**Hand-over note after the customer visit**

The customer builds and rents out display robots for shops, hotel lobbies and trade fairs. They want a life-size female android receptionist. She stands on her own base, greets guests, talks and gestures. They plan 100 a year.

She plays a space-age heroine with a silver suit, bright armour, boots, a visor and long dark hair. The face must live: eyes that follow a guest, blinking, brows, a smile and a speaking mouth. She doesn't walk or grip.

**What she must do**
- Turn her head 45° to each side, and nod.
- Raise a hand from her side into a wave within 2 seconds.
- Carry a prop of 0.2 kg tied to each hand in every gesture.
- Work ten hours a day indoors, at 10 to 35 °C, on dusty carpet.

**Limits**
- Overall height under 1.95 m, for doorways. Base within a 600 mm circle.
- No more than 55 kg, so that two people can lift her over a kerb. One person rolls her on a flat floor.
- She must not fall when tilted 10° in any direction.
- She runs from the customer's own supply: 24 V, 350 W, with an XT60 plug on its lead.
- One button, within an attendant's reach, must stop every drive.
- Fuses must be reachable from behind with hand tools, without stripping the costume.

**Money**
The customer aims at 4,500 euros in parts and labour for each robot, and will spend at most 30,000 euros on tooling.

**Their shop**
They have an assembly hall with a small machine shop and a paint booth. Regular suppliers cover castings, moulded and formed plastics, composites, sheet metal, 3D printing, rubber goods, sewing, electronics and wood.

The designer's answer:

## What the brief loads

The worst arm pose is straight out and level. I estimate the arm at 1.7 kg, centred 250 mm from the shoulder, with the prop at 555 mm. That gives 1.7 × 9.81 × 0.25 + 0.2 × 9.81 × 0.555 = 5.3 N·m. The base must resist tipping, yet the whole robot has to stay under 55 kg.

The tooling budget matters as much as the loads. She has 49 different covers, armour pieces and face parts. At about 3,000 euros for a simple injection mould, they alone would cost 147,000 euros.

## Choices of layout

| Question | Chosen | Rejected, and why |
|---|---|---|
| What carries her? | A steel post in each leg | One central mast would show between the legs; load-bearing leg skins would need thick walls |
| How is the arm borne? | Pitch shaft in its own bearings | Hung on the servo, it would load the gearbox sideways |
| How does the head tilt? | Universal joint, with servos in the chest | Two more servos in the neck take at least 40 mm plus forks; the joint takes 34 mm |
| How are small covers made? | Printed | Injection moulds break the tooling budget |
| Which drives? | Bus servos with spur gears | Precision reducers on 14 body axes would use up the parts budget |

## Standing up: plate, posts and tipping

The pedestal is a 520 mm disc of 12.7 mm steel, about 21 kg. A 20 mm disc would add 12 kg and take her from about 49 to 61 kg, over the limit.

The feet stand mostly on its rear half. This leaves about 185 mm of plate ahead of the toes to keep visitors' feet off the boots. The price is paid at the back. With 26 kg of figure and, to be on the safe side, only 20 kg of pedestal, I put the centre of mass 0.6 m up and 129 mm ahead of the rear edge of the castor pads. She then tips backwards at about 12°, and forwards at about 23°. The pedestal must sit 100 mm further back under her. That gains 100 × 26 / 46 = 57 mm behind, for about 17° on the pads and 12° on the wheels; 18° forwards and 85 mm of plate ahead of the toes remain.

The posts are 31.75 × 2.5 mm tube. The push that tips her forwards is about 80 N at the shoulders; the moved pedestal lowers it to about 62 N, and ballast raises it again. Taken at 80 N, it bends each post foot with 80 × 1.34 / 2 = 54 N·m, or about 35 MPa on a section modulus of 1,560 mm³. Mild steel carries six times that; the weld at the foot, with its bead ground back, has still to be worked out.

## Shoulders that spare their servos

Two aluminium chest plates, 46 mm apart, clamp the shoulder bearing blocks between them. Each pitch shaft runs in two 25 × 37 × 7 bearings with centres 14 mm apart. A level arm puts about 6.3 N·m on the pair, so 6.3 / 0.014 = 450 N on each. The servo behind supplies the torque and is spared most of the bending. At the roll axis and the elbow, the limb hangs on the servo's own shaft, held at both ends. The waist uses the same block, shaft and servo, turned upright.

| Axis | Needed (N·m) | Rated / peak (N·m) |
|---|---|---|
| Shoulder pitch and roll | 5.3 held, about 7 when brought up to speed in 0.2 s | 5 / 12 |
| Upper arm twist, upper arm and bent forearm both level | 1.6 | 1.3 / 3.9 |
| Elbow | 0.6 kg at 170 mm, plus prop at 285 mm: 1.6 | 2 / 5.9 |
| Forearm twist, prop 100 mm off axis | 0.2 | 0.7 / 2 |
| Waist, arms spread, up to speed in 0.2 s | 3.5 | 4 / 11 |
| Neck pitch, 2 kg head at 25° | 1.1 | 2.4 / 7.2, both servos |
| Neck yaw, up to speed in 0.2 s | 0.1 | 0.7 / 2 |

Shoulder and upper arm twist exceed their continuous ratings in the worst pose. They may pass through it, but not rest there. A gesture only pauses there. Motor heat goes with torque squared, so 20 seconds level in each minute, with the arm lowered for the rest, count as 5.3 × √(1/3) = 3.1 and 1.6 × √(1/3) = 0.9 N·m, within the ratings. The software must keep to this: allow each arm 20 seconds level in any minute, then lower it for the other 40. The model doesn't set this limit yet.

## A face on nine small servos

One servo pans both eyes through a tie bar, and another tilts their carrier. Two work the lids, one the jaw, two the brows and two the corners of the mouth. Brow and mouth levers end in balls bonded into dimples in the silicone skin, so they pull as well as push. These are 0.3 N·m micro servos. The force that the skin takes must be measured. No stop ends the lids' travel: the software keeps them between 10° up and 40° down. Beyond that a lid would run on to about 42° up, against the eye stalk, or 76° down, against its link.

## Materials and processes at 100 a year

| Pieces | Material | Process, and what it asks |
|---|---|---|
| Pedestal plate, posts | mild steel S235 | Laser, saw, turned plugs, weld; powder coat |
| Waist brackets, saddle, shoulder forks | mild steel S235, 3.04 mm | Laser and bend, inside radius one thickness |
| Chest, arm and head plates | aluminium 5052-H32, 3.04 mm | Laser, elbow cheeks also bent; one thickness serves nearly all |
| Bearing blocks, shafts | aluminium 6061-T6 | Milled or turned; anodised |
| Belly and chest shells | ABS, 2.5 mm | Vacuum formed in halves; flanks drafted 4° |
| Leg forms | PVC, 3 mm | Rotational moulding, as they are hollow and nearly closed |
| Armour, arm covers, skull, face parts | resin | Printed, so no tools |
| Face, neck, hands | silicone | Poured in simple moulds |
| Visor | PC, 1.5 mm | Cut flat and bent |

Servos, bearings, the universal joint, castors, computer, converters, camera, loudspeaker, microphone, boots, wig, teeth and irises are bought.

## Power, cables and the stop

The supply socket sits in the pedestal behind the heels. A 6 mm lead climbs inside the left post to the motion board on the rear chest plate. One bus cable runs down each arm from servo to servo, so few wires cross the joints. At 24 V the board may draw 14.6 A, which is 350 W.

The stop button on her back opens the coil circuit of a relay. All 23 drives lose power whatever the software does, while the computer stays on.

## Building and opening her

1. Stand the welded posts on the pedestal, then add boots, leg forms, pelvis plate and waist unit.
2. Build the chest frame on the bench, set it on the waist, then fit its boards and the neck.
3. Close the shells and glue the armour to the front ones only.
4. Add the arms and shoulder pieces.
5. Fit the head, then skull, skin, visor and wig.

For the fuses, swing up the shoulder pieces and undo three screws in the back shell. The stop button comes away with the shell, so its lead is unplugged from the board. The computer sits in front, so it needs the front shell off, with its armour still attached.

## Check against the brief

| Target | Verdict |
|---|---|
| Height under 1.95 m | Met: 1.77 m |
| Base within 600 mm | Met: about 526 mm over the castors |
| 55 kg | About 49 kg estimated (figure 26, plate 21, castors 1.6), with the loose ballast lifted off; to be weighed |
| 10° tilt | On her pads about 12° backwards by estimate, 11° with both arms and props swung 30° back, to be tested; on her wheels about 7°, so missed while she is rolled, until the pedestal moves back |
| Rolled by one person | Levelling castors; the push is to be tested |
| Head turn 45° | Met: 50° |
| Nod | 25° each way as drawn; the neck skin's resistance comes on top of the 1.1 N·m and must be measured |
| Wave within 2 s | 1.2 s at rated speeds, plus ramps; to be tested with the speed and torque limits set |
| 0.2 kg props in every gesture | Within peak torque in motion, and within the ratings when level for 20 seconds in each minute, heat to be tested; missed for an arm held level longer, straight or with its elbow bent sideways: the customer must say whether such poses are wanted, and if so the servos need ratings above 5.3 and 1.6 N·m |
| 24 V, 350 W, XT60 | Plug and voltage met; peak draw to be tested |
| One stop button | Met: on her back, 1.35 m up |
| Fuses from behind | Met: three screws and one plug |
| Ten-hour duty, 10 to 35 °C, dust | To be tested; 36 vents in the back, without filters, so filter mats and the heat inside have to be worked out first |
| 100 a year, 4,500 and 30,000 euros | Not costed; printing avoids 49 moulds, but parts, labour and the remaining tools must be priced before release |

Weak spots, all still open:
- About 40 N backwards at shoulder height tips her. The moved pedestal makes it about 58 N, still within a guest's push, so loose ballast must lie on it at each site, beside her boots and not behind them, sized by test.
- No drive has a brake. The arms should be lowered before power-off, and after a stop they sink against their gears. If a sinking arm can trap a guest's hand, the shoulders need brakes.
- The arms must roll out, by 30° for the full ranges, before the waist turns, the right elbow bends or a shoulder pitches, or they foul the costume. Only the software ensures this, so the motion board must refuse such moves even when the computer hangs.
- Contact force on visitors has still to be measured and limited. The servos' speed limits must be set from this against a blow, and their torque limits against a squeeze, which may slow her gestures.
- The right elbow cover can strike the hose with the waist only 4° round. The hose's path and the order of the arm's moves have still to be worked out together, and the model doesn't have this yet.

## Not yet steady enough for a lobby

The model that follows still has the forward pedestal, without ballast or limits on speed and torque. All three changes hold up her release, as they protect guests, and so do the other weak spots above.

design.py (build123d, millimetres) builds the pieces and their assembly, and ends with product, the parts list, where each made piece names the folder of its shop programs. Part 1 of 4:

FILE: design.py
import math
from bisect import bisect
from collections import defaultdict
from functools import cache, partial
from itertools import accumulate

from build123d import *

# The robot faces -y and its left is +x. Shells and armour are built in the frame of the standing figure,

# ---------------------------------------------------------------- stock and threads
LINK_T, THICK, DECK_PLATE, BASE_PLATE = 1.9, 3.04, 6.35, 12.7
PITCH = {2: 0.4, 2.5: 0.45, 3: 0.5, 4: 0.7, 5: 0.8, 8: 1.25}
CLEAR = {2: 2.4, 2.5: 2.9, 3: 3.4, 4: 4.5, 5: 5.5, 8: 9}
CAP_HEAD = {2: 3.8, 2.5: 4.5, 3: 5.5, 4: 7, 5: 8.5, 8: 13}  # ISO 4762
BUTTON_HEAD, TAPPING_HEAD = {3: (5.7, 1.65), 4: (7.6, 2.2)}, {2.2: (4.2, 1.8), 2.9: (5.5, 2.4)}  # ISO 7380, ISO 7049
PILOT = {2: 1.6, 2.2: 1.7, 2.9: 2.3}
TAP_DEPTH = {3: 7, 4: 8.5, 5: 11}
GLUE, BOND, PRESS, SQUEEZE, PIN_PLAY, LEAD_IN, STANDOFF_STUD = 0.15, 0.22, 0.02, 0.3, 0.1, 0.5, 3
COVER_WALL, SHELL_WALL, LEG_WALL, ARMOUR_WALL, TRIM_WALL, SKIN_WALL = 2, 2.5, 3, 2.2, 3.2, 3

# ---------------------------------------------------------------- pedestal and legs
DECK_Z, PEDESTAL_D, PEDESTAL_Y = 80, 520, -95
FILM_D, FILM_T = 490, 0.5
CASTOR_CIRCLE, CASTOR_H = 450, DECK_Z - BASE_PLATE
INLET_Y, INLET, INLET_SCREWS = 145, (19, 12), 25  # XT60E panel socket
POST_X, POST_Y = 57, 45
POST_D, POST_WALL, POST_TOP = 31.75, 2.5, 1000
FLANGE, FLANGE_CIRCLE, FLANGE_BORE = 60, 55, 20
PLUG_HEAD, PLUG_SPIGOT, PLUG_CIRCLE, PLUG_BORE = 8, 16, 19, 9
SUPPLY_D, CHEST_WINDOW = 6, 16
PELVIS, PELVIS_WINDOW = (80, -60, 68), (70, 18, -43)  # half width, front, back
SOLE_TOP, INSOLE, BOOT_TOP, LEG_TOP, LEG_EDGE, LEG_HOLE = 118, 135, 492, 1006.5, 6, 33
# z, inner side, outer side, crown, front, widest line, back, n of the inner half
LEG = ((135, 33, 81, 57, 18, 46, 75, 2), (230, 30, 83, 57, 14, 47, 80, 2), (323, 22, 90, 57, 8, 47, 88, 2), (420, 17, 105, 61, -8, 45, 97, 2),
       (492, 16, 110, 63, -13, 42, 97, 2), (545, 15, 111, 63, -23, 33, 89, 2), (635, 13, 121, 66, -36, 26, 87, 2), (722, 10, 131, 69, -50, 20, 90, 2),
       (815, 5, 145, 73, -64, 14, 97, 2.2), (860, 2, 152, 72, -70, 10, 102, 2.6), (905, 1, 155, 66, -73, 6, 107, 3.2), (955, 1, 152, 56, -75, 2, 109, 3.8),
       (1008, 1, 143, 46, -76, 0, 102, 4))
# z, half width, front, widest line, back, n
BOOT = ((116, 42, -158, -70, 100, 2.6), (135, 41, -156, -66, 101, 2.6), (148, 39, -140, -52, 100, 2.5), (158, 38, -98, -22, 98, 2.4), (172, 36, -58, 6, 95, 2.3),
        (195, 33, -18, 30, 89, 2.2), (225, 31, 6, 45, 85, 2.1), (260, 32, 9, 47, 86, 2), (323, 37, 5, 47, 91, 2), (420, 47, -11, 45, 100, 2), (495, 50, -16, 42, 100, 2))
BOOT_LEAN = ((116, 57), (323, 56), (420, 61), (495, 63))
SOLE = ((0, -163), (30, -152), (45, -105), (45, -60), (38, 0), (37, 60), (28, 94), (0, 104))
EYELETS, EYELET_GAP, LACE_FROM, LACE_TO, LACE_D, TOE_CAP_Y = 16, 26, 166, 452, 2.8, -92

# ---------------------------------------------------------------- trunk
PELVIS_Z = POST_TOP + PLUG_HEAD
WAIST_Z, WAIST_SEAM, CHEST_TOP, SHELL_GAP, SHELL_LEAN = 1160, 1173, 1499, 0.3, 0.07
BELLY = ((860, 158, -76, 0, 108, 3), (925, 159, -80, 0, 110, 3), (965, 155, -80, 0, 109, 2.9), (1008, 145, -80, 0, 102, 2.8), (1040, 135, -82, 0, 92, 2.6), (1080, 121, -82, 0, 80, 2.5),
         (1115, 111, -82, 0, 73, 2.5), (1145, 106, -82, 0, 70, 2.5), (1185, 104, -82, 0, 70, 2.5))
CHEST = ((1160, 104, -81, 0, 70, 2.5), (1180, 104, -81, 0, 70, 2.5), (1215, 108, -81, 0, 71, 2.5), (1255, 112, -82, 0, 77, 2.6), (1305, 117, -83, 0, 83, 2.8), (1350, 118, -82, 0, 85, 3),
         (1395, 116, -75, 0, 80, 3.3), (1435, 116, -63, 0, 68, 3.6), (1458, 115, -56, 0, 59, 3.6), (1471, 108, -53, 0, 55, 3.2), (1481, 88, -51, 0, 52, 2.6),
         (1489, 64, -50, 0, 50, 2.2), (1495, 53, -49, 0, 49, 2), (1504, 48, -48, 0, 48, 2))
CHEST_SWELLS = ((60, 1362, 40, 36, 9),)  # x, z, width, height, rise
ARM_HOLE, SEAT_D = 62, 7
FRAME_GAP, FRAME_FOOT, FRAME_HALF = 46, 1182, 60  # between the two chest plates
FRAME_FACE = FRAME_GAP / 2 + THICK
BRACKET_W, BRACKET_FOOT, BRACKET_SCREWS, BRACKET_WINDOW = 100, 3, (35, 10), (44, 50, 1085)
BRACKET_Z = PELVIS_Z + DECK_PLATE
BRACKET_LINE = ((BRACKET_FOOT, 0), (FRAME_FACE, 0), (FRAME_FACE, WAIST_Z - BRACKET_Z))
SADDLE_W, SADDLE_H, SADDLE_SCREWS = 70, 42, ((-25, 1193), (25, 1193), (-25, 1209), (25, 1209))
SADDLE_LINE = ((-FRAME_GAP / 2, SADDLE_H), (-FRAME_GAP / 2, 0), (FRAME_GAP / 2, 0), (FRAME_GAP / 2, SADDLE_H))
FRAME_FLARE, CRANK_NOTCH, FRAME_WINDOWS = 1335, (40, 1398), ((0, 1245, 30), (-45, 1370, CHEST_WINDOW), (45, 1370, CHEST_WINDOW))
# shell screws: x, z, length of the standoff
BELLY_FRONT_SCREWS = ((-40, 1140, 51), (40, 1140, 51), (-30, 1040, 53), (30, 1040, 53))
BELLY_BACK_SCREWS = ((-30, 1152, 41), (30, 1152, 41))
CHEST_FRONT_SCREWS = ((0, 1203, 53), (0, 1289, 55))
CHEST_BACK_SCREWS = ((0, 1203, 42), (-36, 1345, 56), (36, 1345, 56))
SEAT_T = 1.4
STOP_Z, STOP_HOLE, STOP_SEAT, STOP_Y = 1345, 16.5, 24, 82.8
VENTS, VENT_D = [(10 * i, z) for i in range(-4, 5) for z in (1240, 1250, 1300, 1310)], 4
SOUND_HOLES, SOUND_D = [(5 * i, 1322 + 8 * k) for i in (-1, 0, 1) for k in range(-2, 3)], 2.5
BOARD_Z, BOARD, BOARD_HOLES, BOARD_LIFT, BOARD_T = 1272, (110, 100), (100, 90), 8, 1.6
COMPUTER_Z, COMPUTER_HOLES, SMALL_LIFT = 1250, (58, 49), 5  # Raspberry Pi pattern
SPEAKER_Z, SPEAKER_HOLES, CAMERA_Z, CAMERA_HOLES, CAMERA_LIFT, CAMERA_WINDOW = 1322, 48, 1372, 28, 30, 6
CONVERTER_Z, CONVERTER_HOLES = (1245, 1290), 54

# ---------------------------------------------------------------- armour
RIB_FLARE = ((860, 0), (1030, 0), (1060, 6), (1090, 13), (1118, 14), (1145, 4), (1160, 0), (1185, 0))  # z, how far the ribs stand off the flanks
ARMOUR_BACK, ARMOUR_JOINT, PLATE_GAP, EDGING, FRAME_EDGE, WINDOW_CORNER = -10, 1020, 0.3, 7, 52, 3
# outlines as seen from the front: x, z
HIP_EDGE = ((0, 877), (18, 882), (36, 898), (FRAME_EDGE, 919), (80, 944), (110, 970), (132, 990), (146, 1008))
ARCH, ARCH_APEX = ((12, 1180), (19, 1160), (27, 1138), (32, 1105), (30, 1078), (20, 1055), (11, 1030), (0, 1000)), 1194
RIB_FOOT = ((FRAME_EDGE, 1066), (100, 1072), (160, 1091))
RIB_SLOTS = (((62, 1136), (63, 1153), (92, 1164), (99, 1150)), ((62, 1103), (61, 1120), (104, 1137), (114, 1121)), ((72, 1077), (66, 1089), (118, 1108), (124, 1094)))
WING_SLOT, WING_PATCH = ((90, 1042), (88, 1055), (124, 1068), (129, 1055)), ((156, 1016), (156, 1040), (140, 1036), (108, 1024), (112, 998), (122, 990))
HIP_STRIP = ((41, 919), (38, 1028), (48, 1028))
FRAME_STRIP = ((42, 1068), (52, 1068), (52, 1171), (25, 1171), (30, 1148), (41, 1118))
FLASH = ((-16, 953), (3, 957), (1, 940), (17, 944), (2, 899), (-3, 903), (-8, 928))
BAND_TOP = ((0, 1251), (16, 1237), (40, 1219), (66, 1211), (90, 1214), (120, 1230))
CHEST_STRAP = ((0, 1360), (10, 1361), (23, 1377), (81, 1398), (81, 1389), (26, 1368), (14, 1351), (0, 1350))
RING_Z, RING_D, RING_BORE, RING_T = 1099, 81, 62, 5
NOZZLE_AT, NOZZLE_AIM, NOZZLE_SEAT, GLAND = (64, 1048), (0.33, -1, -0.14), (28, 13), (20, 8)
HOSE_D, HOSE_PITCH = 23, 5.5
HOSE = ((-133, -38, 1112), (-146, -62, 1090), (-130, -88, 1088), (-92, -99, 1095), (-36, -104, 1090), (36, -104, 1102), (88, -88, 1122), (112, -56, 1142), (118, -30, 1157))
STUDS, STUD_HOLE = ((22, 998), (-22, 998), (0, 993)), 3.2
MICROPHONE, LEAD_HOLE = (-36, 24, 21), (-31, 1496, 8)  # degrees round from the front, diameter, height on the collar; x, z and size of the notch for its lead
BUST_AT, BUST_TOE, BUST_LEAN, BUST_R, BUST_RISE, BUST_SKIRT = (65, -70, 1311), 22, 25, 54, 76, 8
CUP_WINDOW, CUP_CENTRE, CUP_SLOT_W = (-6, -13, 35, 27), (-5, -13), 3.2
CUP_SLOTS = ((34, 40, 100, 4), (41.5, 10, 175, 7), (49, 28, 128, 6), (56.5, 48, 88, 4), (33, 228, 84, 1))  # radius, first angle, sweep, slots
PAULDRON_HINGE, PAULDRON_BARREL, PAULDRON_RIM, CREST, KNUCKLE, KNUCKLE_FOOT = (80, 1497), 46, 1429, (87, 1497.5), 20, (24, 32)
PAULDRON_RIM_LINE = ((83, -70, PAULDRON_RIM), (135, -68, PAULDRON_RIM), (176, -49, PAULDRON_RIM), (191, -24, PAULDRON_RIM), (194, 0, PAULDRON_RIM))
PAULDRON_RIDGE = ((81, -62, 1470), (80, -42, 1495), (80, 0, 1503), (135, -46, 1488), (135, 0, 1500), (174, -36, 1476), (182, 0, 1480))
SPIKES = (((108, 0, 1539), (84, 0, 1498), (88, -40, 1490), (134, -42, 1486), (136, 0, 1496)),  # the tip, then the corners of the foot
          ((177, 0, 1532), (128, 0, 1497), (136, -43, 1486), (172, -35, 1474), (183, 0, 1466)),
          ((199, -38, 1487), (150, -40, 1483), (178, -4, 1480), (190, -16, 1434), (166, -52, 1433)),
          ((138, -79, 1490), (88, -44, 1491), (152, -40, 1483), (158, -56, 1433), (98, -68, 1433)))
SPIKE_BLUNT = 0.07
COLLAR_R, COLLAR_T = 46.5, 2
COLLAR = ((0, 0, 3), (12, 0, 19), (50, 0, 24), (95, 0, 31), (179, 0, 32))  # degrees round from the front, lower and upper edge

# ---------------------------------------------------------------- servos and bearing units
BIG = (30, 65, 41)  # case: across, along, through
BIG_NOSE, HORN_D, HORN_T, HORN_FACE, HORN_CIRCLE = 15, 22, 3, 24, 16
BIG_SIDE_HOLES = [(y, z) for y in (22, 44) for z in (-8, 8)]
BIG_FACE_HOLES = [(x, y) for y in (25, 45) for x in (-11, 11)]
BIG_SOCKETS, STANDARD_SOCKETS, SOCKET = (6, 35), (5, -28), (8.5, 4.5, 3)  # keyed sockets of the bus, in pairs
STANDARD, STANDARD_NOSE, STANDARD_BOSS, SPLINE = (20, 40, 37), 10, 0.8, (25, 5.4, 5.9, 4)  # spline: teeth, root, tip, length
STANDARD_TOP_HOLES = [(-7, 26.5), (7, 26.5)]
STANDARD_FOOT_HOLES = [(x, y) for y in (-6.5, 26.5) for x in (-7, 7)]
MICRO, MICRO_NOSE, MICRO_EARS, MICRO_HOLES = (12, 23, 22.5), 6, (16, 2.5, 32.5), 28  # ears: height, thickness, span
MICRO_HORN, HORN_HOLES = (12, 14), (8, 18)  # faces of the horn above the seat of the ears
BIG_BEARING, SMALL_BEARING, JAW_BEARING = (25, 37, 7, 28.8), (15, 24, 5, 17.9), (4, 9, 4, 5.6)  # 6805, 6802, 684: bore, outside, width, inner ring
CIRCLIP = {25: (23.9, 1.2, 1.3, 3), 15: (14.3, 1, 1.1, 2.2)}  # DIN 471: groove, thickness, width of groove, depth of ring
SPACER, RING_SEAT, RING_PRESS, RING_GLUE = 7, 1.7, 0.01, 0.03
PITCH_BLOCK, PITCH_NOSE, PITCH_SHOULDER, PITCH_SPIGOT, BLOCK_CORNER = (FRAME_GAP, 73, 28.5), 23, 14, 1.5, 3
PITCH_SIDE_HOLES, PITCH_SINK = [(y, z) for y in (-17.5, 17.5) for z in (7, 22)], 3.5
PITCH_HORN = PITCH_BLOCK[2] + BIG[2] / 2 - HORN_FACE
TWIST_BLOCK, TWIST_NOSE, TWIST_SEAT, TWIST_LIP, TWIST_END_Z = (30, 50.5, 24), 20, 21.5, 1.5, 10
TWIST_SIDE_HOLES, TWIST_SINK, TWIST_TAP = [(y, z) for y in (-12, 12) for z in (5, 16)], 5.5, 6.5
TWIST_HEAD, TWIST_GAP, TWIST_HOLES = (34, 30, 18), 1.5, (6.5, 15.5)  # head: across, across flats, long
TWIST_WEB, TWIST_END, TWIST_BORE, SPLINE_DEPTH = 12.5, 20.5, 6, 5

# ---------------------------------------------------------------- arms, in the frame of the hanging arm
SHOULDER_X, SHOULDER_Z, ARM_HANG = 153, 1435, 3.5
FORK_REACH, FORK_W, CAP_R, CAP_LONG, CAP_SCREW = 30, 24, 32.4, 35.5, 17
FORK_LINE = [(s * (HORN_FACE + THICK), z) for s, z in ((-1, FORK_REACH + FORK_W / 2), (-1, 0), (1, 0), (1, FORK_REACH + FORK_W / 2))]
PITCH_X = SHOULDER_X - FORK_REACH - PITCH_SHOULDER
UPPER_TWIST, ELBOW, FORE_TWIST, WRIST = -111.5, -270, -355.5, -485
ELBOW_FREE, SLEEVE_LAP, SLEEVE_T, SEAM, LINK_W, CHEEK_W, RIB_W, RIB_FLOOR = 52, 14, 1, 0.4, 24, 34, 9.5, 3
JOGGLE, JOGGLE_AT, JOGGLE_ANGLE = HORN_FACE - TWIST_BLOCK[0] / 2, 26, 30
ELBOW_LINE = ((-LINK_W / 2, JOGGLE), (JOGGLE_AT, JOGGLE), (JOGGLE_AT + JOGGLE / math.tan(math.radians(JOGGLE_ANGLE)), 0), (ELBOW - FORE_TWIST, 0))
ARM = ((-490, 19, -23, 0, 23, 2), (-470, 21, -24, 0, 24, 2), (-420, 27, -30, 0, 30, 2), (-356, 32, -37, 0, 37, 2.2), (-320, 34, -37, 0, 37, 2.1), (-270, 36, -36, 0, 36, 2),
       (-200, 37, -37, 0, 37, 2), (-120, 37, -38, 0, 38, 2), (-60, 36, -37, 0, 37, 2), (-20, 35, -35, 0, 35, 2), (4, 35, -35, 0, 35, 2))
SHOULDER_COVER_SCREWS, UPPER_COVER_SCREWS, TANG_SCREWS, TANG = (-62, -80), (-150, -190), (10, 24), (20, 32)
HAND_BOW = ((-165, -12), (-125, 1), (-85, 7), (-45, 4), (0, 0), (10, 0))
PALM = ((-90, 5, -30, 0, 28, 2.6), (-87, 8, -35, 0, 33, 2.8), (-78, 11, -37, 0, 35, 2.8), (-58, 13, -37, 0, 35, 2.6), (-35, 15, -32, 0, 30, 2.3), (-14, 16, -24, 0, 23, 2), (0, 17, -22, 0, 22, 2))
# y and z of root and tip, radius at root and tip
DIGITS = ((-24, -68, -33, -151, 8.6, 6.8), (-8, -70, -10, -159, 8.4, 6.9), (9, -70, 13, -152, 8.1, 6.6), (22, -66, 34, -134, 7.6, 6), (-13, -26, -57, -96, 12.5, 7.6))

# ---------------------------------------------------------------- neck
NECK_Z, JOINT, JOINT_SCREW = 1511, (16, 34, 8, 9), 12.5  # universal joint: across, long, bore, depth of bore
NECK_SERVO_X, NECK_SERVO_Z, NECK_CRANK, CRANK_FACE = 10.5, 1425, 20, 6
BRIDGE, BRIDGE_Z, BRIDGE_SCREWS, HEM_SCREWS = (30, 33, 34), 1446, (18, 20), ((-10, -3), (10, -3))
YOKE_T, YOKE_ENDS, YOKE_SCREWS, YOKE_BALL_Y, BALL = 10, (-25, 13), (-3, 8), -20, (7, 8)
YOKE_Z = NECK_Z + JOINT[1] / 2
YAW_Z = YOKE_Z + YOKE_T + 1 + STANDARD[2] + TWIST_SEAT
NECK_R, NECK_HEM_R, NECK_WALL, NECK_HEM, NECK_TOP = 40, 46, 2.5, BRIDGE_Z + BRIDGE[2], 1594
TIE, TIE_HEAD, TIE_FROM_EDGE = (2.8, 1), (4.5, 3.5), 4  # cable ties round both ends of the neck skin

# ---------------------------------------------------------------- head
HEAD = ((1541, 8, -70, -62, -50, 2), (1544, 19, -77, -56, -28, 2), (1550, 30, -81, -48, -5, 2), (1558, 39, -82, -38, 15, 2), (1566, 47, -82, -28, 32, 2),
        (1576, 54, -82, -18, 46, 2.1), (1586, 59, -82, -10, 55, 2.2), (1600, 64, -81, -4, 66, 2.35), (1615, 68, -80, 0, 76, 2.5), (1630, 71, -79, 2, 82, 2.6),
        (1645, 72, -79, 2, 85, 2.6), (1662, 73, -81, 2, 85, 2.5), (1685, 72, -79, 2, 85, 2.35), (1710, 66, -70, 3, 80, 2.2), (1730, 55, -55, 4, 68, 2.1),
        (1745, 39, -35, 6, 50, 2), (1753, 24, -17, 7, 32, 2), (1756, 12, -5, 7, 19, 2))
FACE_HOLLOWS = ((20, 1644, 10, 11, -6), (36, 1650, 17, 10, -2), (34, 1642, 10, 10, 1.5), (38, 1616, 17, 14, 2.5), (0, 1581, 24, 17, 1.5))
FACE_FEATURES = ((0, 1638, 9.5, 16, 1.5), (0, 1620, 9.5, 12, 4.1), (0, 1606, 10, 9, 6.1), (0, 1601, 7, 5, 1.4), (11.5, 1600, 5, 5.5, 5.5),  # nose
                 (5.5, 1582.5, 10, 3.4, 3), (0, 1574, 14, 4.2, 3), (0, 1564, 14, 4, -0.5), (0, 1553, 16, 9, 1.5))  # lips and chin
MASK_Y, MASK_TOP, THROAT_R, MOUTH_Z, MOUTH_W = 2, 1726, 42, 1578.5, 40
EAR, CONCHA = ((6, 1638, 13, 24, -14), (-1, 1615, 7, 9, 0)), (4, 1636, 14)  # out from the root, z, half axes, lean; the hollow: out, z, radius
EAR_ROOT, EAR_SWEEP, EAR_T = 73, 30, 7
MASK_DRAW, TEMPLE = 20, (1680, -28)  # the skin leaves its mould chin first; where its rear edge runs forward under the hair
SKIN_STUDS, CHIN_STUD, STUD_D, STUD_GRIP = ((25, 1700), (-25, 1700), (38, 1610), (-38, 1610)), (0, 1561), 5, 4.2
SKULL_WALL, SKULL_FOOT, SKULL_TOP, EYE_WINDOW, BAR_SCREW_X = 2, 1600, 1728, (44, 56), 10
EYE_X, EYE_Y, EYE_Z, EYE_R, IRIS_D, IRIS_DEPTH = 34, -56, 1643, 14, 13, 3
EYE_OPENING = ((20.5, 1640.5), (32, 1648), (43, 1647.5), (48.5, 1644), (42, 1638.5), (31, 1638))
LID_GAP, LID_T, LID_EDGE, LID_BACK, LID_CRANK, AXLE_D = 0.4, 1.1, 16, 125, 120, 3  # angles up from straight ahead
HEAD_GAP, BAR, HEAD_BARS = 48, 9.525, {"front": (-46, 1706), "back": (60, 1692), "top": (10, 1722)}
HEAD_FACE, HEAD_FOOT = HEAD_GAP / 2 + THICK, YAW_Z + TWIST_GAP
HEAD_PLATE = ((-43, HEAD_FOOT), (54, HEAD_FOOT), (64, 1620), (66, 1698), (20, 1728), (0, 1728), (-52, 1712), (-52, 1680), (-22, 1672), (-22, 1618), (-43, 1612))
HEAD_WINDOWS = ((20, 1694, 26), (42, 1652, 22))
# y and z of a servo's output, and the angle of its horn up from straight ahead
LID_SERVO, REAR_SERVO, BROW_SERVO, MOUTH_SERVO = (-5, 1655, LID_CRANK), (30, 1610, 100), (-36, 1690, -32), (-52, 1598, -65)
JAW_SERVO = (*REAR_SERVO[:2], 140)
HORN_X = HEAD_FACE + MICRO_HORN[1]
BROW_PAD, MOUTH_PAD, LEVER_T, LEVER_W, LEVER_END, LEVER_BALL = (36, 1668), (24, 1579), 2, 6, 24.5, (5.6, 4.1)  # ball: across, depth under the face
PALATE_HALF, PALATE_LUG, PALATE_Z, PALATE_Y, PALATE_SCREWS = 16.5, (23, 10, 11.5), (1586, 1622), (-76, -62, -43), ((-38, 1606), (-29, 1606))
TEETH_Y, TEETH_R, TEETH_H, TEETH = -56, 18, 8, 8
JAW_PIVOT, JAW_PIN, JAW_GAP, TILT_PIN = (-12, 1611), (-2, 1636), 3, (-44, 1622)
JAW_ARM = ((-12, 1617), (-45, 1607), (-52, 1563), (-46, 1563), (-39, 1601), (-12, 1605))
JAW_ARCH, JAW_Z = ((0, -76), (14, -73), (26, -62), (34, -51), (34, -46), (27, -48), (20, -60), (11, -68), (0, -69)), (1563, 1570)
# eye carrier, about the line through both eyes
POST_HALF, LUG_T, BEAM, STALK_W, STALK_SCREWS, PAN_Y, EYE_LEVER = 3, 5, (24, 29.8), 7, (0, 8), 36, (-6.4, 4.2)
CARRIER_TOP = EYE_LEVER[0] + MICRO_HORN[1] - MICRO_EARS[1]
PIVOT_D, PIVOT_PLAY, PIVOT_THREAD, EYE_PIN = 3, 0.2, 4, (2, 24)
SERVO_BOSS = 7.5  # resin round the screws of a face servo
FACE_BOARD_AT, FACE_BOARD, FACE_BOARD_HOLES = (42, 1652), (40, 60), (32, 52)
WIG = ((1500, 82, -60, 42, 98, 2.6), (1550, 92, -74, 34, 102, 2.6), (1600, 100, -84, 24, 104, 2.5), (1650, 101, -88, 16, 104, 2.3), (1685, 95, -87, 12, 101, 2.2), (1717, 82, -77, 10, 92, 2.1),
       (1738, 68, -59, 9, 78, 2), (1752, 52, -41, 8, 60, 2), (1762, 32, -21, 8, 39, 2), (1767, 14, -5, 8, 22, 2), (1768, 4, 4, 8, 12, 2))
FRINGE_HALF, FRINGE_LOCKS, FRINGE_TIP, FRINGE_TOP, WIG_STRANDS = 60, 11, 1652, 1692, 26
HAIR_LINE, HAIR_BEHIND = ((62, 1662), (69, 1673), (82, 1673), (93, 1664), (108, 1638), (108, 1480)), 28
VISOR_R, VISOR_T, VISOR_Y, NOSE_PAD = 76, 1.5, -27, (1625, 6, 1618)  # nose pad: z on the visor, x and z on the nose
# degrees round from the nose, lower and upper edge
VISOR = ((0, 1616, 1646), (10, 1607, 1646), (35, 1607, 1649), (58, 1614, 1656), (72, 1634, 1663), (84, 1659, 1669), (108, 1662, 1671))

# ---------------------------------------------------------------- sculpted surfaces

LOW = (Align.CENTER, Align.CENTER, Align.MIN)
HIGH = (Align.CENTER, Align.CENTER, Align.MAX)
SIDES = (1, -1)


@cache
def row_at(rows, z):
    """The row of a table at height z, on curves that pass through its rows and never overshoot them."""
    k = min(max(bisect([r[0] for r in rows], z) - 1, 0), len(rows) - 2)

    def rate(i, c):
        i = min(max(i, 0), len(rows) - 2)
        return (rows[i + 1][c] - rows[i][c]) / (rows[i + 1][0] - rows[i][0])

    def slope(i, c):
        p, q = rate(i - 1, c), rate(i, c)
        return 2 * p * q / (p + q) if p * q > 0 else 0

    h = rows[k + 1][0] - rows[k][0]
    t = (z - rows[k][0]) / h
    return [(1 + 2 * t) * (1 - t) ** 2 * rows[k][c] + t * (1 - t) ** 2 * h * slope(k, c) + t * t * (3 - 2 * t) * rows[k + 1][c] + t * t * (t - 1) * h * slope(k + 1, c)
            for c in range(1, len(rows[0]))]


def oval(t, half, depth, n):
    """A point of a section at angle t from the front. n: 2 an ellipse, 4 nearly square."""
    s, c = math.sin(t), math.cos(t)
    r = (abs(s) ** n + abs(c) ** n) ** (-1 / n)
    return half * r * s, -depth * r * c


def relief(swells, x, z):
    """How far pairs of swells (x, z, width, height, rise) lift the front at x, z."""
    return sum(rise * math.exp(-((x - s * a) / w) ** 2 - ((z - b) / h) ** 2) for a, b, w, h, rise in swells for s in SIDES)


def figure(rows, swells=(), lean=0, shift=None):
    """The surface through rows (z, half width, front, widest line, back, n), as a function of angle and height.
    lean drafts the flanks for a forming tool; shift is a table of z and x that bends the whole."""
    def point(t, z):
        half, front, mid, back, n = row_at(rows, z)
        ahead = max(math.cos(t), 0)
        x, y = oval(t, half, mid - front if ahead else back - mid, n)
        return x * (1 + lean * y / half) + (row_at(shift, z)[0] if shift else 0), mid + y - relief(swells, x, z) * min(1, 2 * ahead), z
    return point


def levels(point, z0, z1, step):
    """Heights at even steps along the surface."""
    fine = [z0 + (z1 - z0) * k / 400 for k in range(401)]
    run = [0, *accumulate(max(math.dist(point(t, a), point(t, b)) for t in (0, math.pi / 2, math.pi)) for a, b in zip(fine, fine[1:]))]
    count = max(round(run[-1] / step), 4)
    marks = [(bisect(run, s := run[-1] * k / count) - 1, s) for k in range(1, count)]
    return [z0, *(fine[i] + (fine[1] - fine[0]) * (s - run[i]) / (run[i + 1] - run[i]) for i, s in marks), z1]


def lifted(point, t, z, out, level=False):
    """The point that lies out above the surface; with level, at the same height."""
    p = Vector(point(t, z))
    if not out:
        return p
    normal = (Vector(point(t + 0.004, z)) - Vector(point(t - 0.004, z))).cross(Vector(point(t, z + 0.05)) - Vector(point(t, z - 0.05))).normalized()
    return p + (Vector(normal.X, normal.Y, 0) / (1 - normal.Z ** 2) if level else normal) * out


def surface(point, heights, out, count, crowd):
    turns = [(u := math.tau * k / count - math.pi) - crowd * math.sin(u) for k in range(count)]
    grid = [[lifted(point, t, z, out, z in (heights[0], heights[-1])) for t in turns] for z in heights]
    face = Face.make_surface_from_array_of_points([row + row[:1] for row in grid], tol=0.05, min_deg=3, max_deg=3)
    return face, [Wire([e]) for e in face.edges().filter_by(lambda e: e.is_closed).sort_by(Axis.Z)]


def skin(point, heights, out=0, count=64, crowd=0):
    """The solid inside a surface, grown by out. crowd gathers the points of each section at the front."""
    face, rims = surface(point, heights, out, count, crowd)
    return Solid(Shell([face, *map(Face, rims)])).fix()


def layer(point, heights, inner, outer, count=64, crowd=0):
    """The wall between two offsets of a surface, open at both ends."""
    (outside, rims), (inside, mouths) = (surface(point, heights, out, count, crowd) for out in (outer, inner))
    return Solid(Shell([outside, inside, *(Face(rim, [mouth]) for rim, mouth in zip(rims, mouths))])).fix()


def room(x0, x1, y0, y1, z0, z1):
    return Solid.make_box(x1 - x0, y1 - y0, z1 - z0, Plane((x0, y0, z0)))


def rod(d, a, b):
    a, b = Vector(a), Vector(b)
    return Solid.make_cylinder(d / 2, (b - a).length, Plane(a, z_dir=b - a))


def prism(outline, y0=-200, y1=0, smooth=False):
    """An outline of x and z, drawn out along y."""
    points = [(x, y0, z) for x, z in outline]
    rim = Wire([Edge.make_spline(points, periodic=True)]) if smooth else Wire.make_polygon(points)
    return Solid.extrude(Face(rim), (0, y1 - y0, 0))


def both(half):
    """A symmetric outline from its half at +x."""
    return [*half, *((-x, z) for x, z in reversed(half) if x)]


def spot(point, x, z, out=0, back=False):
    """The place and the normal of a surface at x and z, on its front or its back."""
    lo, hi = -math.pi / 2, math.pi / 2
    for _ in range(30):
        t = (lo + hi) / 2
        lo, hi = (t, hi) if point(math.pi - t if back else t, z)[0] < x else (lo, t)
    t = math.pi - t if back else t
    return lifted(point, t, z, out), lifted(point, t, z, 1) - lifted(point, t, z, 0)


def cord(points, d):
    """Round cord through points, with a bead at each."""
    return [*(rod(d, a, b) for a, b in zip(points, points[1:])), *(Solid.make_sphere(d * 0.56, Plane(p)) for p in points)]


def largest(part):
    return max(part.solids(), key=lambda s: s.volume)


# ---------------------------------------------------------------- features of plates and blocks


def grid(a, b, x=0, y=0):
    return [(x + i * a / 2, y + j * b / 2) for i in SIDES for j in SIDES]


def ring(d, count=4, start=45, x=0, y=0):
    turns = [math.radians(start + 360 * k / count) for k in range(count)]
    return [(x + d / 2 * math.cos(a), y + d / 2 * math.sin(a)) for a in turns]


def midway(a, b):
    return (Vector(a) + Vector(b)) / 2


def pierce(d, points):
    """Round holes in the open sketch."""
    with Locations(*points):
        Circle(d / 2, mode=Mode.SUBTRACT)


def tapped(d, mouth, along, depth=None):
    """A blind thread, with its core hole three pitches deeper."""
    mouth, along, core, depth = Vector(mouth), Vector(along), d - PITCH[d], depth or TAP_DEPTH[d]
    floor = mouth + along * (depth + 3 * PITCH[d])
    return [rod(d, mouth, mouth + along * depth), rod(core, mouth, floor), Solid.make_cone(core / 2, 0, 0.3 * core, Plane(floor, z_dir=along))]


def revolved(profile):
    """A turned body from its radii and heights."""
    return Solid.revolve(Face(Wire.make_polygon([(r, 0, z) for r, z in profile])), 360, Axis.Z)


def strip(line, t):
    """The edge view of a bent strip on XZ: line is its underside, and the inside radius is one thickness."""
    points = [Vector(p) for p in line]
    left = [Vector(0, 0, 1).cross(b - a).normalized() for a, b in zip(points, points[1:])]
    upper = [p + (a + b) * (t / (1 + a.dot(b))) for p, a, b in zip(points, left[:1] + left, left + left[-1:])]
    with BuildSketch(Plane.XZ) as edge:
        Polygon(*points, *reversed(upper), align=None)
        for under, over, a, b in zip(points[1:], upper[1:], left, left[1:]):
            for corner, radius in zip((over, under) if a.cross(b).Z > 0 else (under, over), (t, 2 * t)):
                fillet(vertices().sort_by_distance(corner)[0], radius)
    return edge.sketch


def horn_pin(servo, radius):
    """y and z of a hole in a face servo's horn."""
    y, z, angle = servo
    return y - radius * math.cos(math.radians(angle)), z + radius * math.sin(math.radians(angle))


# ---------------------------------------------------------------- standard parts


def key_socket(across, top, depth):
    return Solid.extrude(Face(Wire.make_polygon([(x, y, top) for x, y in ring(across / math.cos(math.pi / 6), 6)])), (0, 0, -depth))


def make_cap_screw(d, length):
    with BuildPart() as screw:
        Cylinder(d / 2, length, align=HIGH)
        Cylinder(CAP_HEAD[d] / 2, d, align=LOW)
        add(key_socket(0.8 * d, d, 0.55 * d), mode=Mode.SUBTRACT)
    return screw.part


def domed_screw(d, length, across, high):
    with BuildPart() as screw:
        with BuildSketch(Plane.XZ):
            with BuildLine():
                Polyline((0.22 * across, high), (0, high), (0, -length), (d / 2, -length), (d / 2, 0), (across / 2, 0), (across / 2, 0.2 * high))
                RadiusArc((0.22 * across, high), (across / 2, 0.2 * high), 0.6 * across)
            make_face()
        revolve(axis=Axis.Z)
        add(key_socket(0.35 * across, high, 0.6 * high), mode=Mode.SUBTRACT)
    return screw.part


def make_button_screw(d, length):
    return domed_screw(d, length, *BUTTON_HEAD[d])


def make_tapping_screw(d, length):
    return domed_screw(d, length, *TAPPING_HEAD[d])


def make_set_screw(d, length):
    with BuildPart() as screw:
        Cylinder(d / 2, length, align=HIGH)
        add(key_socket(d / 2, 0, d / 2), mode=Mode.SUBTRACT)
    return screw.part


def make_shoulder_screw(d, length, shoulder, high, head):
    """z = 0 is where the shoulder seats."""
    with BuildPart() as screw:
        add(revolved([(0, -length), (d / 2, -length), (d / 2, 0), (shoulder / 2, 0), (shoulder / 2, high), (head / 2, high), (head / 2, high + 1.4), (0, high + 1.4)]))
        add(key_socket(d * 2 / 3, high + 1.4, 1), mode=Mode.SUBTRACT)
    return screw.part


def make_dowel(d, length):
    with BuildPart() as pin:
        Cylinder(d / 2, length, align=LOW)
        chamfer(pin.edges().filter_by(GeomType.CIRCLE), d / 10)
    return pin.part


def make_sleeve_ring(bore, across, length):
    with BuildPart() as tube:
        Cylinder(across / 2, length, align=LOW)
        Cylinder(bore / 2, length, align=LOW, mode=Mode.SUBTRACT)
    return tube.part


def make_standoff(d, length, stud):
    with BuildPart() as post:
        add(key_socket(1.75 * d, length, length))
        Cylinder(d / 2, stud, align=HIGH)
        with Locations((0, 0, length)):
            Cylinder(d / 2, min(2.5 * d, length - 1), align=HIGH, mode=Mode.SUBTRACT)
    return post.part


def make_inner_ring(bore, _, width, shoulder):
    with BuildPart() as race:
        add(make_sleeve_ring(bore, shoulder, width))
        chamfer(race.edges().filter_by(GeomType.CIRCLE).sort_by(SortBy.RADIUS)[:2], 0.2)
    return race.part


def make_outer_ring(_, across, width, shoulder):
    with BuildPart() as race:
        add(make_sleeve_ring(shoulder + 0.3, across, width))
        chamfer(race.edges().filter_by(GeomType.CIRCLE).sort_by(SortBy.RADIUS)[-2:], 0.3)
    return race.part


def make_circlip(shaft):
    groove, thickness, _, depth = CIRCLIP[shaft]
    with BuildPart() as clip:
        with BuildSketch():
            with Locations((-depth / 5, 0)):
                Circle(groove / 2 + 0.8 * depth)
            with Locations(*[(groove / 2 + 1.3, s * 2.2) for s in SIDES]):
                Circle(1.7)
                Circle(0.7, mode=Mode.SUBTRACT)
            Circle(groove / 2, mode=Mode.SUBTRACT)
            Rectangle(shaft, 1.2, align=(Align.MIN, Align.CENTER), mode=Mode.SUBTRACT)
        extrude(amount=thickness)
    return clip.part


# ---------------------------------------------------------------- bought units: each with its output axis on z and its long side toward +y


def thread(d, mouth, along, depth, male=False, pitch=None):
    return {"male": male, "d": d, "pitch": pitch or PITCH[d], "from": list(mouth), "to": list(Vector(mouth) + Vector(along) * depth)}


def bores(threads):
    return [rod(t["d"], t["from"], t["to"]) for t in threads]


BIG_THREADS = [*(thread(3, (s * BIG[0] / 2, y, z), (-s, 0, 0), 7) for y, z in BIG_SIDE_HOLES for s in SIDES), *(thread(3, (x, y, BIG[2] / 2), (0, 0, -1), 6.5) for x, y in BIG_FACE_HOLES)]
HORN_THREADS = [thread(3, (x, y, s * HORN_FACE), (0, 0, -s), HORN_T) for x, y in ring(HORN_CIRCLE) for s in SIDES]
STANDARD_THREADS = [*(thread(2.5, (x, y, 0), (0, 0, -1), 6) for x, y in STANDARD_TOP_HOLES), *(thread(2.5, (x, y, -STANDARD[2]), (0, 0, 1), 6) for x, y in STANDARD_FOOT_HOLES)]
SPLINE_THREADS = [thread(3, (0, 0, STANDARD_BOSS + SPLINE[3]), (0, 0, -1), 7)]
CRANK_THREADS = [thread(3, (NECK_CRANK, 0, CRANK_FACE), (0, 0, -1), 3)]
YOKE_THREADS = [thread(4, (0, JOINT[0] / 2, -JOINT_SCREW), (0, -1, 0), 5)]
MICRO_THREADS = [thread(2, (0, 0, MICRO_HORN[1] - 1), (0, 0, -1), 5.5)]
MICRO_HORN_THREADS = [thread(2, (x, 0, MICRO_HORN[1]), (0, 0, -1), MICRO_HORN[1] - MICRO_HORN[0]) for x in HORN_HOLES]
MICRO_SCREWS = [(0, MICRO[1] / 2 - MICRO_NOSE + s * MICRO_HOLES / 2) for s in SIDES]


def socket(mouth, out):
    """The recess for a bus plug, with the rib that keys it."""
    with BuildPart() as recess:
        with BuildSketch(Plane(mouth, x_dir=(1, 0, 0), z_dir=out)):
            Rectangle(*SOCKET[:2])
            with Locations((0, SOCKET[1] / 2)):
                Rectangle(3, 1.5, mode=Mode.SUBTRACT)
        extrude(amount=-SOCKET[2])
    return recess.part


def make_big_servo():
    with BuildPart() as case:
        with BuildSketch():
            with Locations((0, BIG[1] / 2 - BIG_NOSE)):
                RectangleRounded(*BIG[:2], 3)
            Circle(4.05, mode=Mode.SUBTRACT)
        extrude(amount=BIG[2] / 2, both=True)
        add(bores(BIG_THREADS), mode=Mode.SUBTRACT)
        add([socket((s * BIG_SOCKETS[0], BIG_SOCKETS[1], t * BIG[2] / 2), (0, 0, t)) for s in SIDES for t in SIDES], mode=Mode.SUBTRACT)
    return case.part


def make_big_output():
    """Horn and idler on one shaft."""
    with BuildPart() as output:
        Cylinder(4, 2 * HORN_FACE)
        with Locations(*[(0, 0, s * (HORN_FACE - HORN_T / 2)) for s in SIDES]):
            Cylinder(HORN_D / 2, HORN_T)
        with Locations(*[(0, 0, s * (BIG[2] / 2 + 0.55)) for s in SIDES]):
            Cylinder(5.5, 1)
        add(bores(HORN_THREADS), mode=Mode.SUBTRACT)
    return output.part


def spline_outline(grow=0):
    """The 25 teeth of a standard servo's output."""
    teeth, root, tip, _ = SPLINE
    return [p for pair in zip(ring(tip + grow, teeth, 0), ring(root + grow, teeth, 180 / teeth)) for p in pair]


def make_standard_servo():
    with BuildPart() as case:
        with BuildSketch():
            with Locations((0, STANDARD[1] / 2 - STANDARD_NOSE)):
                RectangleRounded(*STANDARD[:2], 2)
        extrude(amount=-STANDARD[2])
        Cylinder(6.5, STANDARD_BOSS, align=LOW)
        add([rod(5.05, (0, 0, -8), (0, 0, 1)), rod(7.05, (0, 0, -10.05), (0, 0, -7.95)), *bores(STANDARD_THREADS)], mode=Mode.SUBTRACT)
        add([socket((s * STANDARD_SOCKETS[0], STANDARD[1] - STANDARD_NOSE, STANDARD_SOCKETS[1]), (0, 1, 0)) for s in SIDES], mode=Mode.SUBTRACT)
    return case.part


def make_standard_output():
    with BuildPart() as output:
        with BuildSketch(Plane.XY.offset(STANDARD_BOSS + 0.05)):
            Polygon(*spline_outline(), align=None)
        extrude(amount=SPLINE[3] - 0.05)
        add([rod(5, (0, 0, -8), (0, 0, 1)), rod(7, (0, 0, -10), (0, 0, -8))])
        add(bores(SPLINE_THREADS), mode=Mode.SUBTRACT)
    return output.part


def make_neck_crank():
    with BuildPart() as crank:
        with BuildSketch(Plane.XY.offset(CRANK_FACE)):
            with Locations((NECK_CRANK / 2, 0)):
                SlotCenterToCenter(NECK_CRANK, 8)
        extrude(amount=-3)
        add(rod(11, (0, 0, STANDARD_BOSS + 0.4), (0, 0, CRANK_FACE)))
        with BuildSketch():
            Polygon(*spline_outline(0.06), align=None)
        extrude(amount=STANDARD_BOSS + SPLINE[3], mode=Mode.SUBTRACT)
        add([rod(CLEAR[3], (0, 0, 0), (0, 0, CRANK_FACE)), *bores(CRANK_THREADS)], mode=Mode.SUBTRACT)
    return crank.part


def make_micro_servo():
    """z = 0 is the seat of its ears."""
    middle = MICRO[1] / 2 - MICRO_NOSE
    with BuildPart() as case:
        with Locations((0, middle, -MICRO_EARS[0])):
            Box(*MICRO, align=LOW)
        with BuildSketch():
            with Locations((0, middle)):
                RectangleRounded(MICRO[0], MICRO_EARS[2], 1)
            pierce(CLEAR[2], MICRO_SCREWS)
        extrude(amount=MICRO_EARS[1])
        Cylinder(5.5, MICRO_HORN[0] - 1.5, align=LOW)
        add([rod(4.05, (0, 0, 3), (0, 0, 12)), rod(6.05, (0, 0, 1.95), (0, 0, 4.05))], mode=Mode.SUBTRACT)
    return case.part


def make_micro_output():
    with BuildPart() as output:
        with BuildSketch(Plane.XY.offset(MICRO_HORN[0] - 1.45)):
            Polygon(*spline_outline(-1), align=None)
        extrude(amount=2.45)
        add([rod(4, (0, 0, 3), (0, 0, MICRO_HORN[0])), rod(6, (0, 0, 2), (0, 0, 4))])
        add(bores(MICRO_THREADS), mode=Mode.SUBTRACT)
    return output.part


def make_micro_horn():
    with BuildPart() as horn:
        with BuildSketch(Plane.XY.offset(MICRO_HORN[0])):
            with Locations((HORN_HOLES[1] / 2, 0)):
                SlotCenterToCenter(HORN_HOLES[1], 5.4)
            pierce(2, [(x, 0) for x in HORN_HOLES])
        extrude(amount=MICRO_HORN[1] - MICRO_HORN[0])
        add(rod(7, (0, 0, MICRO_HORN[0] - 1.2), (0, 0, MICRO_HORN[1])))
        with BuildSketch():
            Polygon(*spline_outline(-0.96), align=None)
        extrude(amount=MICRO_HORN[1] - 1, mode=Mode.SUBTRACT)
        Hole(CLEAR[2] / 2)
    return horn.part


def make_joint_yoke():
    """Half of the universal joint, about its centre."""
    across, length, bore, depth = JOINT
    with BuildPart() as yoke:
        with BuildSketch(Plane.YZ):
            Polygon(*both([(3.5, 0), (3.5, -7), (across, -7), (across, -length / 2)]), align=None)
            Circle(3.5)
            Circle(1.53, mode=Mode.SUBTRACT)
        extrude(amount=across, both=True)
        Cylinder(across / 2, length, mode=Mode.INTERSECT)
        add([room(-5, 5, -9, 9, -7, 5), rod(bore + 0.02, (0, 0, -length / 2), (0, 0, depth - length / 2)), *bores(YOKE_THREADS)], mode=Mode.SUBTRACT)
    return yoke.part


def make_joint_cross():
    with BuildPart() as cross:
        Box(6, 6, 6)
        for way in (Vector(1, 0, 0), Vector(0, 1, 0)):
            add([rod(3, way * -7.5, way * 7.5), rod(4.4, way * -4.95, way * 4.95)])
    return cross.part


def neck_balls(side):
    """The centres of the lower and the upper ball of a neck rod."""
    return (Vector(side * (NECK_SERVO_X + NECK_CRANK), FRAME_GAP / 2 - STANDARD[2] - CRANK_FACE - BALL[1] / 2, NECK_SERVO_Z),
            Vector(side * (TWIST_BLOCK[0] + BALL[1]) / 2, YOKE_BALL_Y, YOKE_Z + YOKE_T / 2))


def make_rod_ball():
    with BuildPart() as ball:
        Sphere(BALL[0] / 2)
        Cylinder(2.1, BALL[1])
        Cylinder(1.53, BALL[1], mode=Mode.SUBTRACT)
    return ball.part


def make_neck_rod():
    lower, upper = neck_balls(1)
    length = (upper - lower).length
    with BuildPart() as link:
        add([rod(3, (0, 0, 0), (0, 0, length)), rod(4.6, (0, 0, 6), (0, 0, 20)), rod(4.6, (0, 0, length - 20), (0, 0, length - 6))])
        for z, axis in ((0, Vector(0, 1.6, 0)), (length, Vector(1.6, 0, 0))):
            add(rod(10.5, Vector(0, 0, z) - axis, Vector(0, 0, z) + axis))
            add(Solid.make_sphere(BALL[0] / 2 + 0.03, Plane((0, 0, z), z_dir=axis)), mode=Mode.SUBTRACT)
    return link.part


def make_castor():
    """A levelling castor, standing on its pad. z = 0 is the face under its stem."""
    with BuildPart() as castor:
        Cylinder(4, 12, align=LOW)
        Cylinder(25, 9, align=HIGH)
        with BuildSketch(Plane.XY.offset(-9)):
            with Locations((4, 0)):
                SlotCenterToCenter(26, 50)
        extrude(amount=20 + 9 - CASTOR_H)
        add([rod(42, (20, -10, 24 - CASTOR_H), (20, 10, 24 - CASTOR_H)), rod(14, (-18, 0, -CASTOR_H), (-18, 0, -20)), rod(38, (-18, 0, -CASTOR_H), (-18, 0, 10 - CASTOR_H))])
        add(rod(40, (-18, 0, -36), (-18, 0, -27)))
    return castor.part


def make_inlet():
    with BuildPart() as inlet:
        with BuildSketch():
            SlotOverall(INLET_SCREWS + 9, INLET[1] + 4)
            pierce(CLEAR[3], [(s * INLET_SCREWS / 2, 0) for s in SIDES])
        extrude(amount=3)
        Box(INLET[0] - 0.6, INLET[1] - 0.6, 13, align=HIGH)
        add(room(-7.9, 7.9, -4.2, 4.2, -5, 3), mode=Mode.SUBTRACT)
        add([rod(3.5, (s * 3.6, 0, -17), (s * 3.6, 0, 1)) for s in SIDES])
    return inlet.part


def make_grommet(bore, hole, length, across, high, lip=0):
    """z = 0 is the seat of its head; lip is the length of a barb behind the wall."""
    r = (hole + SQUEEZE) / 2
    foot = [(bore / 2, -length - lip), (r - 0.5, -length - lip), (r + 0.4, -length - 0.5), (r + 0.4, -length)] if lip else [(bore / 2, -length)]
    return revolved([*foot, (r, -length), (r, 0), (across / 2, 0), (across / 2, high), (bore / 2, high)])


def make_cable_tie(r):
    """Drawn tight round a soft tube of radius r, with its head toward +y."""
    with BuildPart() as tie:
        Cylinder(r - SQUEEZE + TIE[1], TIE[0])
        with Locations((0, r + TIE_HEAD[1] / 2 + 0.1, 0)):
            Box(*TIE_HEAD, TIE_HEAD[0])
        Cylinder(r - SQUEEZE, TIE[0], mode=Mode.SUBTRACT)
    return tie.part


def make_computer():
    with BuildPart() as board:
        with BuildSketch():
            with Locations((10, 0)):
                RectangleRounded(85, 56, 3)
            pierce(2.7, grid(*COMPUTER_HOLES))
        extrude(amount=BOARD_T)
        add([room(34, 54, y - 7, y + 7, BOARD_T, 16) for y in (-19, -1, 17)] + [room(-12, 6, -8, 10, BOARD_T, 10), room(-25, 25, 22, 27, BOARD_T, 10)])
    return board.part


def eared_box(size, holes):
    with BuildPart() as box:
        with BuildSketch():
            SlotCenterToCenter(holes, 9)
            pierce(CLEAR[3], [(s * holes / 2, 0) for s in SIDES])
        extrude(amount=2)
        with BuildSketch():
            RectangleRounded(*size[:2], 3)
        extrude(amount=size[2])
    return box.part


def make_converter():
    return eared_box((45, 30, 18), CONVERTER_HOLES)


def make_speaker():
    with BuildPart() as box:
        add(eared_box((40, 44, 30), SPEAKER_HOLES))
        with Locations((0, 0, 30)):
            Cone(7, 17, 5, align=HIGH, mode=Mode.SUBTRACT)
    return box.part


def make_camera():
    with BuildPart() as camera:
        with BuildSketch():
            RectangleRounded(32, 32, 2)
            pierce(2.2, grid(CAMERA_HOLES, CAMERA_HOLES))
        extrude(amount=BOARD_T)
        Box(16, 16, 8, align=LOW)
        Cylinder(7, 20, align=LOW)
    return camera.part


def make_stop_button():
    """A flat head, which is pressed through the suit; z = 0 is the panel's face."""
    return revolved([(0, -28), (7.2, -28), (7.2, -12), (8, -12), (8, 0), (11, 0), (11, 1), (10, 1.5), (9, 1.5), (9, 3), (8, 3.5), (0, 3.8)])


def make_stop_nut():
    with BuildPart() as nut:
        add(key_socket(19, 3, 3))
        Cylinder(8, 3, align=LOW, mode=Mode.SUBTRACT)
    return nut.part


def make_stud():
    with BuildPart() as stud:
        with BuildSketch(Plane.XZ):
            with BuildLine():
                Polyline((0, 2.5), (0, -1.8), (1.5, -1.8), (1.5, 0), (4.5, 0))
                RadiusArc((0, 2.5), (4.5, 0), 5.3)
            make_face()
        revolve(axis=Axis.Z)
    return stud.part


def make_microphone():
    """A foam ball on a clip, about the collar's axis."""
    _, d, z = MICROPHONE
    out = COLLAR_R + COLLAR_T
    with BuildPart() as microphone:
        with BuildSketch(Plane.YZ):
            Polygon((1.2 - COLLAR_R, z - 12), (-COLLAR_R - SQUEEZE, z - 12), (-COLLAR_R - SQUEEZE, z + 2.5), (SQUEEZE - out, z + 2.5), (SQUEEZE - out, z - 14), (-out - 2, z - 14), (-out - 2, z + 4), (1.2 - COLLAR_R, z + 4), align=None)
        add(Solid.revolve(microphone.pending_faces.pop().rotate(Axis.Z, -4), 8, Axis.Z))
        add([Solid.make_sphere(d / 2, Plane((0, -out - 1 - d / 2, z))), rod(6, (0, -out - 4, z - 19), (0, -out - 4, z - 2))])
    return microphone.part


def make_iris():
    with BuildPart() as iris:
        Sphere(EYE_R)
        with Locations((0, 0, EYE_R)):
            Cylinder(IRIS_D / 2 - 0.05, IRIS_DEPTH, align=HIGH, mode=Mode.INTERSECT)
    return iris.part

def make_teeth():
    """A row of denture teeth on its gum, about the centre of its arch."""
    with BuildPart() as row:
        with BuildSketch():
            SlotArc(Edge.make_circle(TEETH_R - 1, Plane.XY, 220, 320), 5)
        extrude(amount=2)
        with BuildSketch():
            with PolarLocations(TEETH_R - 0.5, TEETH, 270 - 7 * (TEETH - 1), 14 * TEETH):
                RectangleRounded(2.5, 3.8, 1)
        extrude(amount=TEETH_H)
    return row.part

# ---------------------------------------------------------------- legs and boots


def leg_point(t, z):
    inner, outer, crown, front, mid, back, n = row_at(LEG, z)
    n = 2 + (n - 2) * ((1 - math.sin(t)) / 2) ** 1.5
    x, y = oval(t, outer - crown if math.sin(t) > 0 else crown - inner, mid - front if math.cos(t) > 0 else back - mid, n)
    return crown + x, mid + y, z


@cache
def leg_form(wall=0):
    """The left leg from insole to hip with rounded ends; with wall, the room inside it."""
    edge, turns = LEG_EDGE - wall, [math.radians(a) for a in (10, 20, 30, 45, 60, 75)]
    ends = [(z + way * (LEG_EDGE - edge * math.cos(a) / math.cos(turns[0])), -LEG_EDGE + edge * math.sin(a)) for z, way in ((INSOLE, 1), (LEG_TOP, -1)) for a in turns]
    run = [INSOLE + LEG_EDGE + d for d in (0, 2, 5, 10)] + levels(leg_point, INSOLE + 24, LEG_TOP - 24, 12) + [LEG_TOP - LEG_EDGE - d for d in (0, 2, 5, 10)]
    inset = dict(sorted(ends + [(z, -wall) for z in run]))
    return skin(lambda t, z: lifted(leg_point, t, z, inset[z], level=True), list(inset), count=72)


@cache
def make_left_leg():
    with BuildPart() as leg:
        add(leg_form())
        add(leg_form(LEG_WALL), mode=Mode.SUBTRACT)
        add(rod(LEG_HOLE, (POST_X, POST_Y, INSOLE - 1), (POST_X, POST_Y, INSOLE + LEG_WALL + 1)), mode=Mode.SUBTRACT)
        add(rod(LEG_HOLE, (POST_X, POST_Y, LEG_TOP - LEG_WALL - 1), (POST_X, POST_Y, LEG_TOP + 1)), mode=Mode.SUBTRACT)
    return leg.part


boot_point = figure(BOOT, shift=BOOT_LEAN)


@cache
def make_left_boot():
    """A tall boot with a lugged sole, pierced for the post and its flange."""
    floor = DECK_Z + FILM_T
    with BuildPart() as boot:
        with BuildSketch(Plane((POST_X, 0, floor))):
            with BuildLine():
                Spline(*both(SOLE), periodic=True)
            make_face()
        extrude(amount=SOLE_TOP - floor, dir=(0, 0, 1))
        with BuildSketch(Plane.YZ):
            Polygon((-45, floor - 1), (6, floor - 1), (6, floor + 18), (-10, floor + 15), align=None)  # arch
            with Locations(*[(y, floor) for y in (-140, -120, -100, -80, -60, 84)]):
                Rectangle(6, 12)  # tread
        extrude(amount=2 * POST_X, mode=Mode.SUBTRACT)
        heights = levels(boot_point, BOOT[0][0], BOOT_TOP, 7)
        add(skin(boot_point, heights, count=72))
        add(skin(boot_point, levels(boot_point, BOOT[0][0] + 1, 165, 7), 1.2, 72) & room(0, 120, -200, TOE_CAP_Y, 100, 200))  # toe cap
        add(skin(leg_point, levels(leg_point, INSOLE, BOOT_TOP + 5, 12), 0.5), mode=Mode.SUBTRACT)
        add(prism([(63, BOOT_TOP - 12), (108, BOOT_TOP + 1), (18, BOOT_TOP + 1)], -40, 42), mode=Mode.SUBTRACT)
        with Locations((POST_X, POST_Y, floor)):
            Box(FLANGE + 1, FLANGE + 1, BASE_PLATE + 1, align=LOW, mode=Mode.SUBTRACT)
            Cylinder(POST_D / 2 + 5, INSOLE - floor + 1, align=LOW, mode=Mode.SUBTRACT)
    return largest(boot.part)


@cache
def make_left_lace():
    """Crossed between two rows of eyelets, and tied in a bow."""
    fine = levels(lambda t, z: boot_point(0, z), LACE_FROM, LACE_TO, 2)
    heights = [fine[round(k * (len(fine) - 1) / (EYELETS - 1))] for k in range(EYELETS)]
    eyelet = [{s: spot(boot_point, row_at(BOOT_LEAN, z)[0] + s * EYELET_GAP / 2, z, 3.2)[0] for s in SIDES} for z in heights]
    knot = (eyelet[-1][1] + eyelet[-1][-1]) / 2 + Vector(0, -3, 0)
    with BuildPart() as lace:
        add([Solid.make_sphere(3.5, Plane(p)) for row in eyelet for p in row.values()])
        add([rod(LACE_D + 0.1 * s, a[s], b[-s]) for a, b in zip(eyelet, eyelet[1:]) for s in SIDES] + [rod(LACE_D - 0.3, row[1], row[-1]) for row in (eyelet[0], eyelet[-1])])
        add(Solid.make_sphere(4.5, Plane(knot)))
        for s in SIDES:
            loop = [knot + Vector(s * x, y, z) for x, y, z in ((2, -1, 1), (20, -5, -2), (40, -3, -24), (44, -2, -44), (30, -6, -38), (14, -7, -16), (1, -2.5, -2))]
            add(Solid.sweep(Face(Wire.make_circle(LACE_D / 2, Plane(loop[0], z_dir=(path := Edge.make_spline(loop)) % 0))), path))
    return lace.part


# ---------------------------------------------------------------- formed shells of belly and chest

belly_front, belly_back = (figure(BELLY, lean=s * SHELL_LEAN) for s in SIDES)
chest_front, chest_back = figure(CHEST, CHEST_SWELLS, SHELL_LEAN), figure(CHEST, lean=-SHELL_LEAN)
CHEST_FRONT_HOLES = ((0, CAMERA_Z, CAMERA_WINDOW), LEAD_HOLE, *((x, z, SOUND_D) for x, z in SOUND_HOLES))
BELLY_SPAN, CHEST_SPAN = (LEG_TOP + 2, WAIST_SEAM - 0.75), (WAIST_SEAM + 0.75, CHEST_TOP)


def half_shell(point, span, side, screws):
    """One half of a formed shell, with a flat seat on both faces at each screw. side: -1 front, 1 back."""
    with BuildPart() as shell:
        add(layer(point, levels(point, span[0] - 3, span[1] + 3, 6), -SHELL_WALL, 0, 88))
        add(room(-200, 200, *sorted((side * SHELL_GAP, side * 200)), *span), mode=Mode.INTERSECT)
        add([cut for x, z, length in screws for cut in seats(x, z, side * (FRAME_FACE + length), side, CLEAR[3], SEAT_D)], mode=Mode.SUBTRACT)
    return shell.part


def seats(x, z, y, side, hole, d):
    return [rod(hole, (x, y - side, z), (x, y + side * 3, z)), rod(d, (x, y - side * 5, z), (x, y, z)), rod(d, (x, y + side * SEAT_T, z), (x, y + side * 8, z))]


def arm_holes():
    return [rod(ARM_HOLE, (s * 95, 0, SHOULDER_Z), (s * 130, 0, SHOULDER_Z)) for s in SIDES]


def make_belly_front():
    return half_shell(belly_front, BELLY_SPAN, -1, BELLY_FRONT_SCREWS)


def make_belly_back():
    return half_shell(belly_back, BELLY_SPAN, 1, BELLY_BACK_SCREWS)


def make_chest_front():
    with BuildPart() as shell:
        add(half_shell(chest_front, CHEST_SPAN, -1, CHEST_FRONT_SCREWS))
        add([*arm_holes(), *(rod(d, (x, -100, z), (x, -30, z)) for x, z, d in CHEST_FRONT_HOLES)], mode=Mode.SUBTRACT)
    return shell.part


def make_chest_back():
    with BuildPart() as shell:
        add(half_shell(chest_back, CHEST_SPAN, 1, CHEST_BACK_SCREWS))
        add([*arm_holes(), *seats(0, STOP_Z, STOP_Y, 1, STOP_HOLE, STOP_SEAT), *(rod(VENT_D, (x, 50, z), (x, 100, z)) for x, z in VENTS)], mode=Mode.SUBTRACT)
    return shell.part
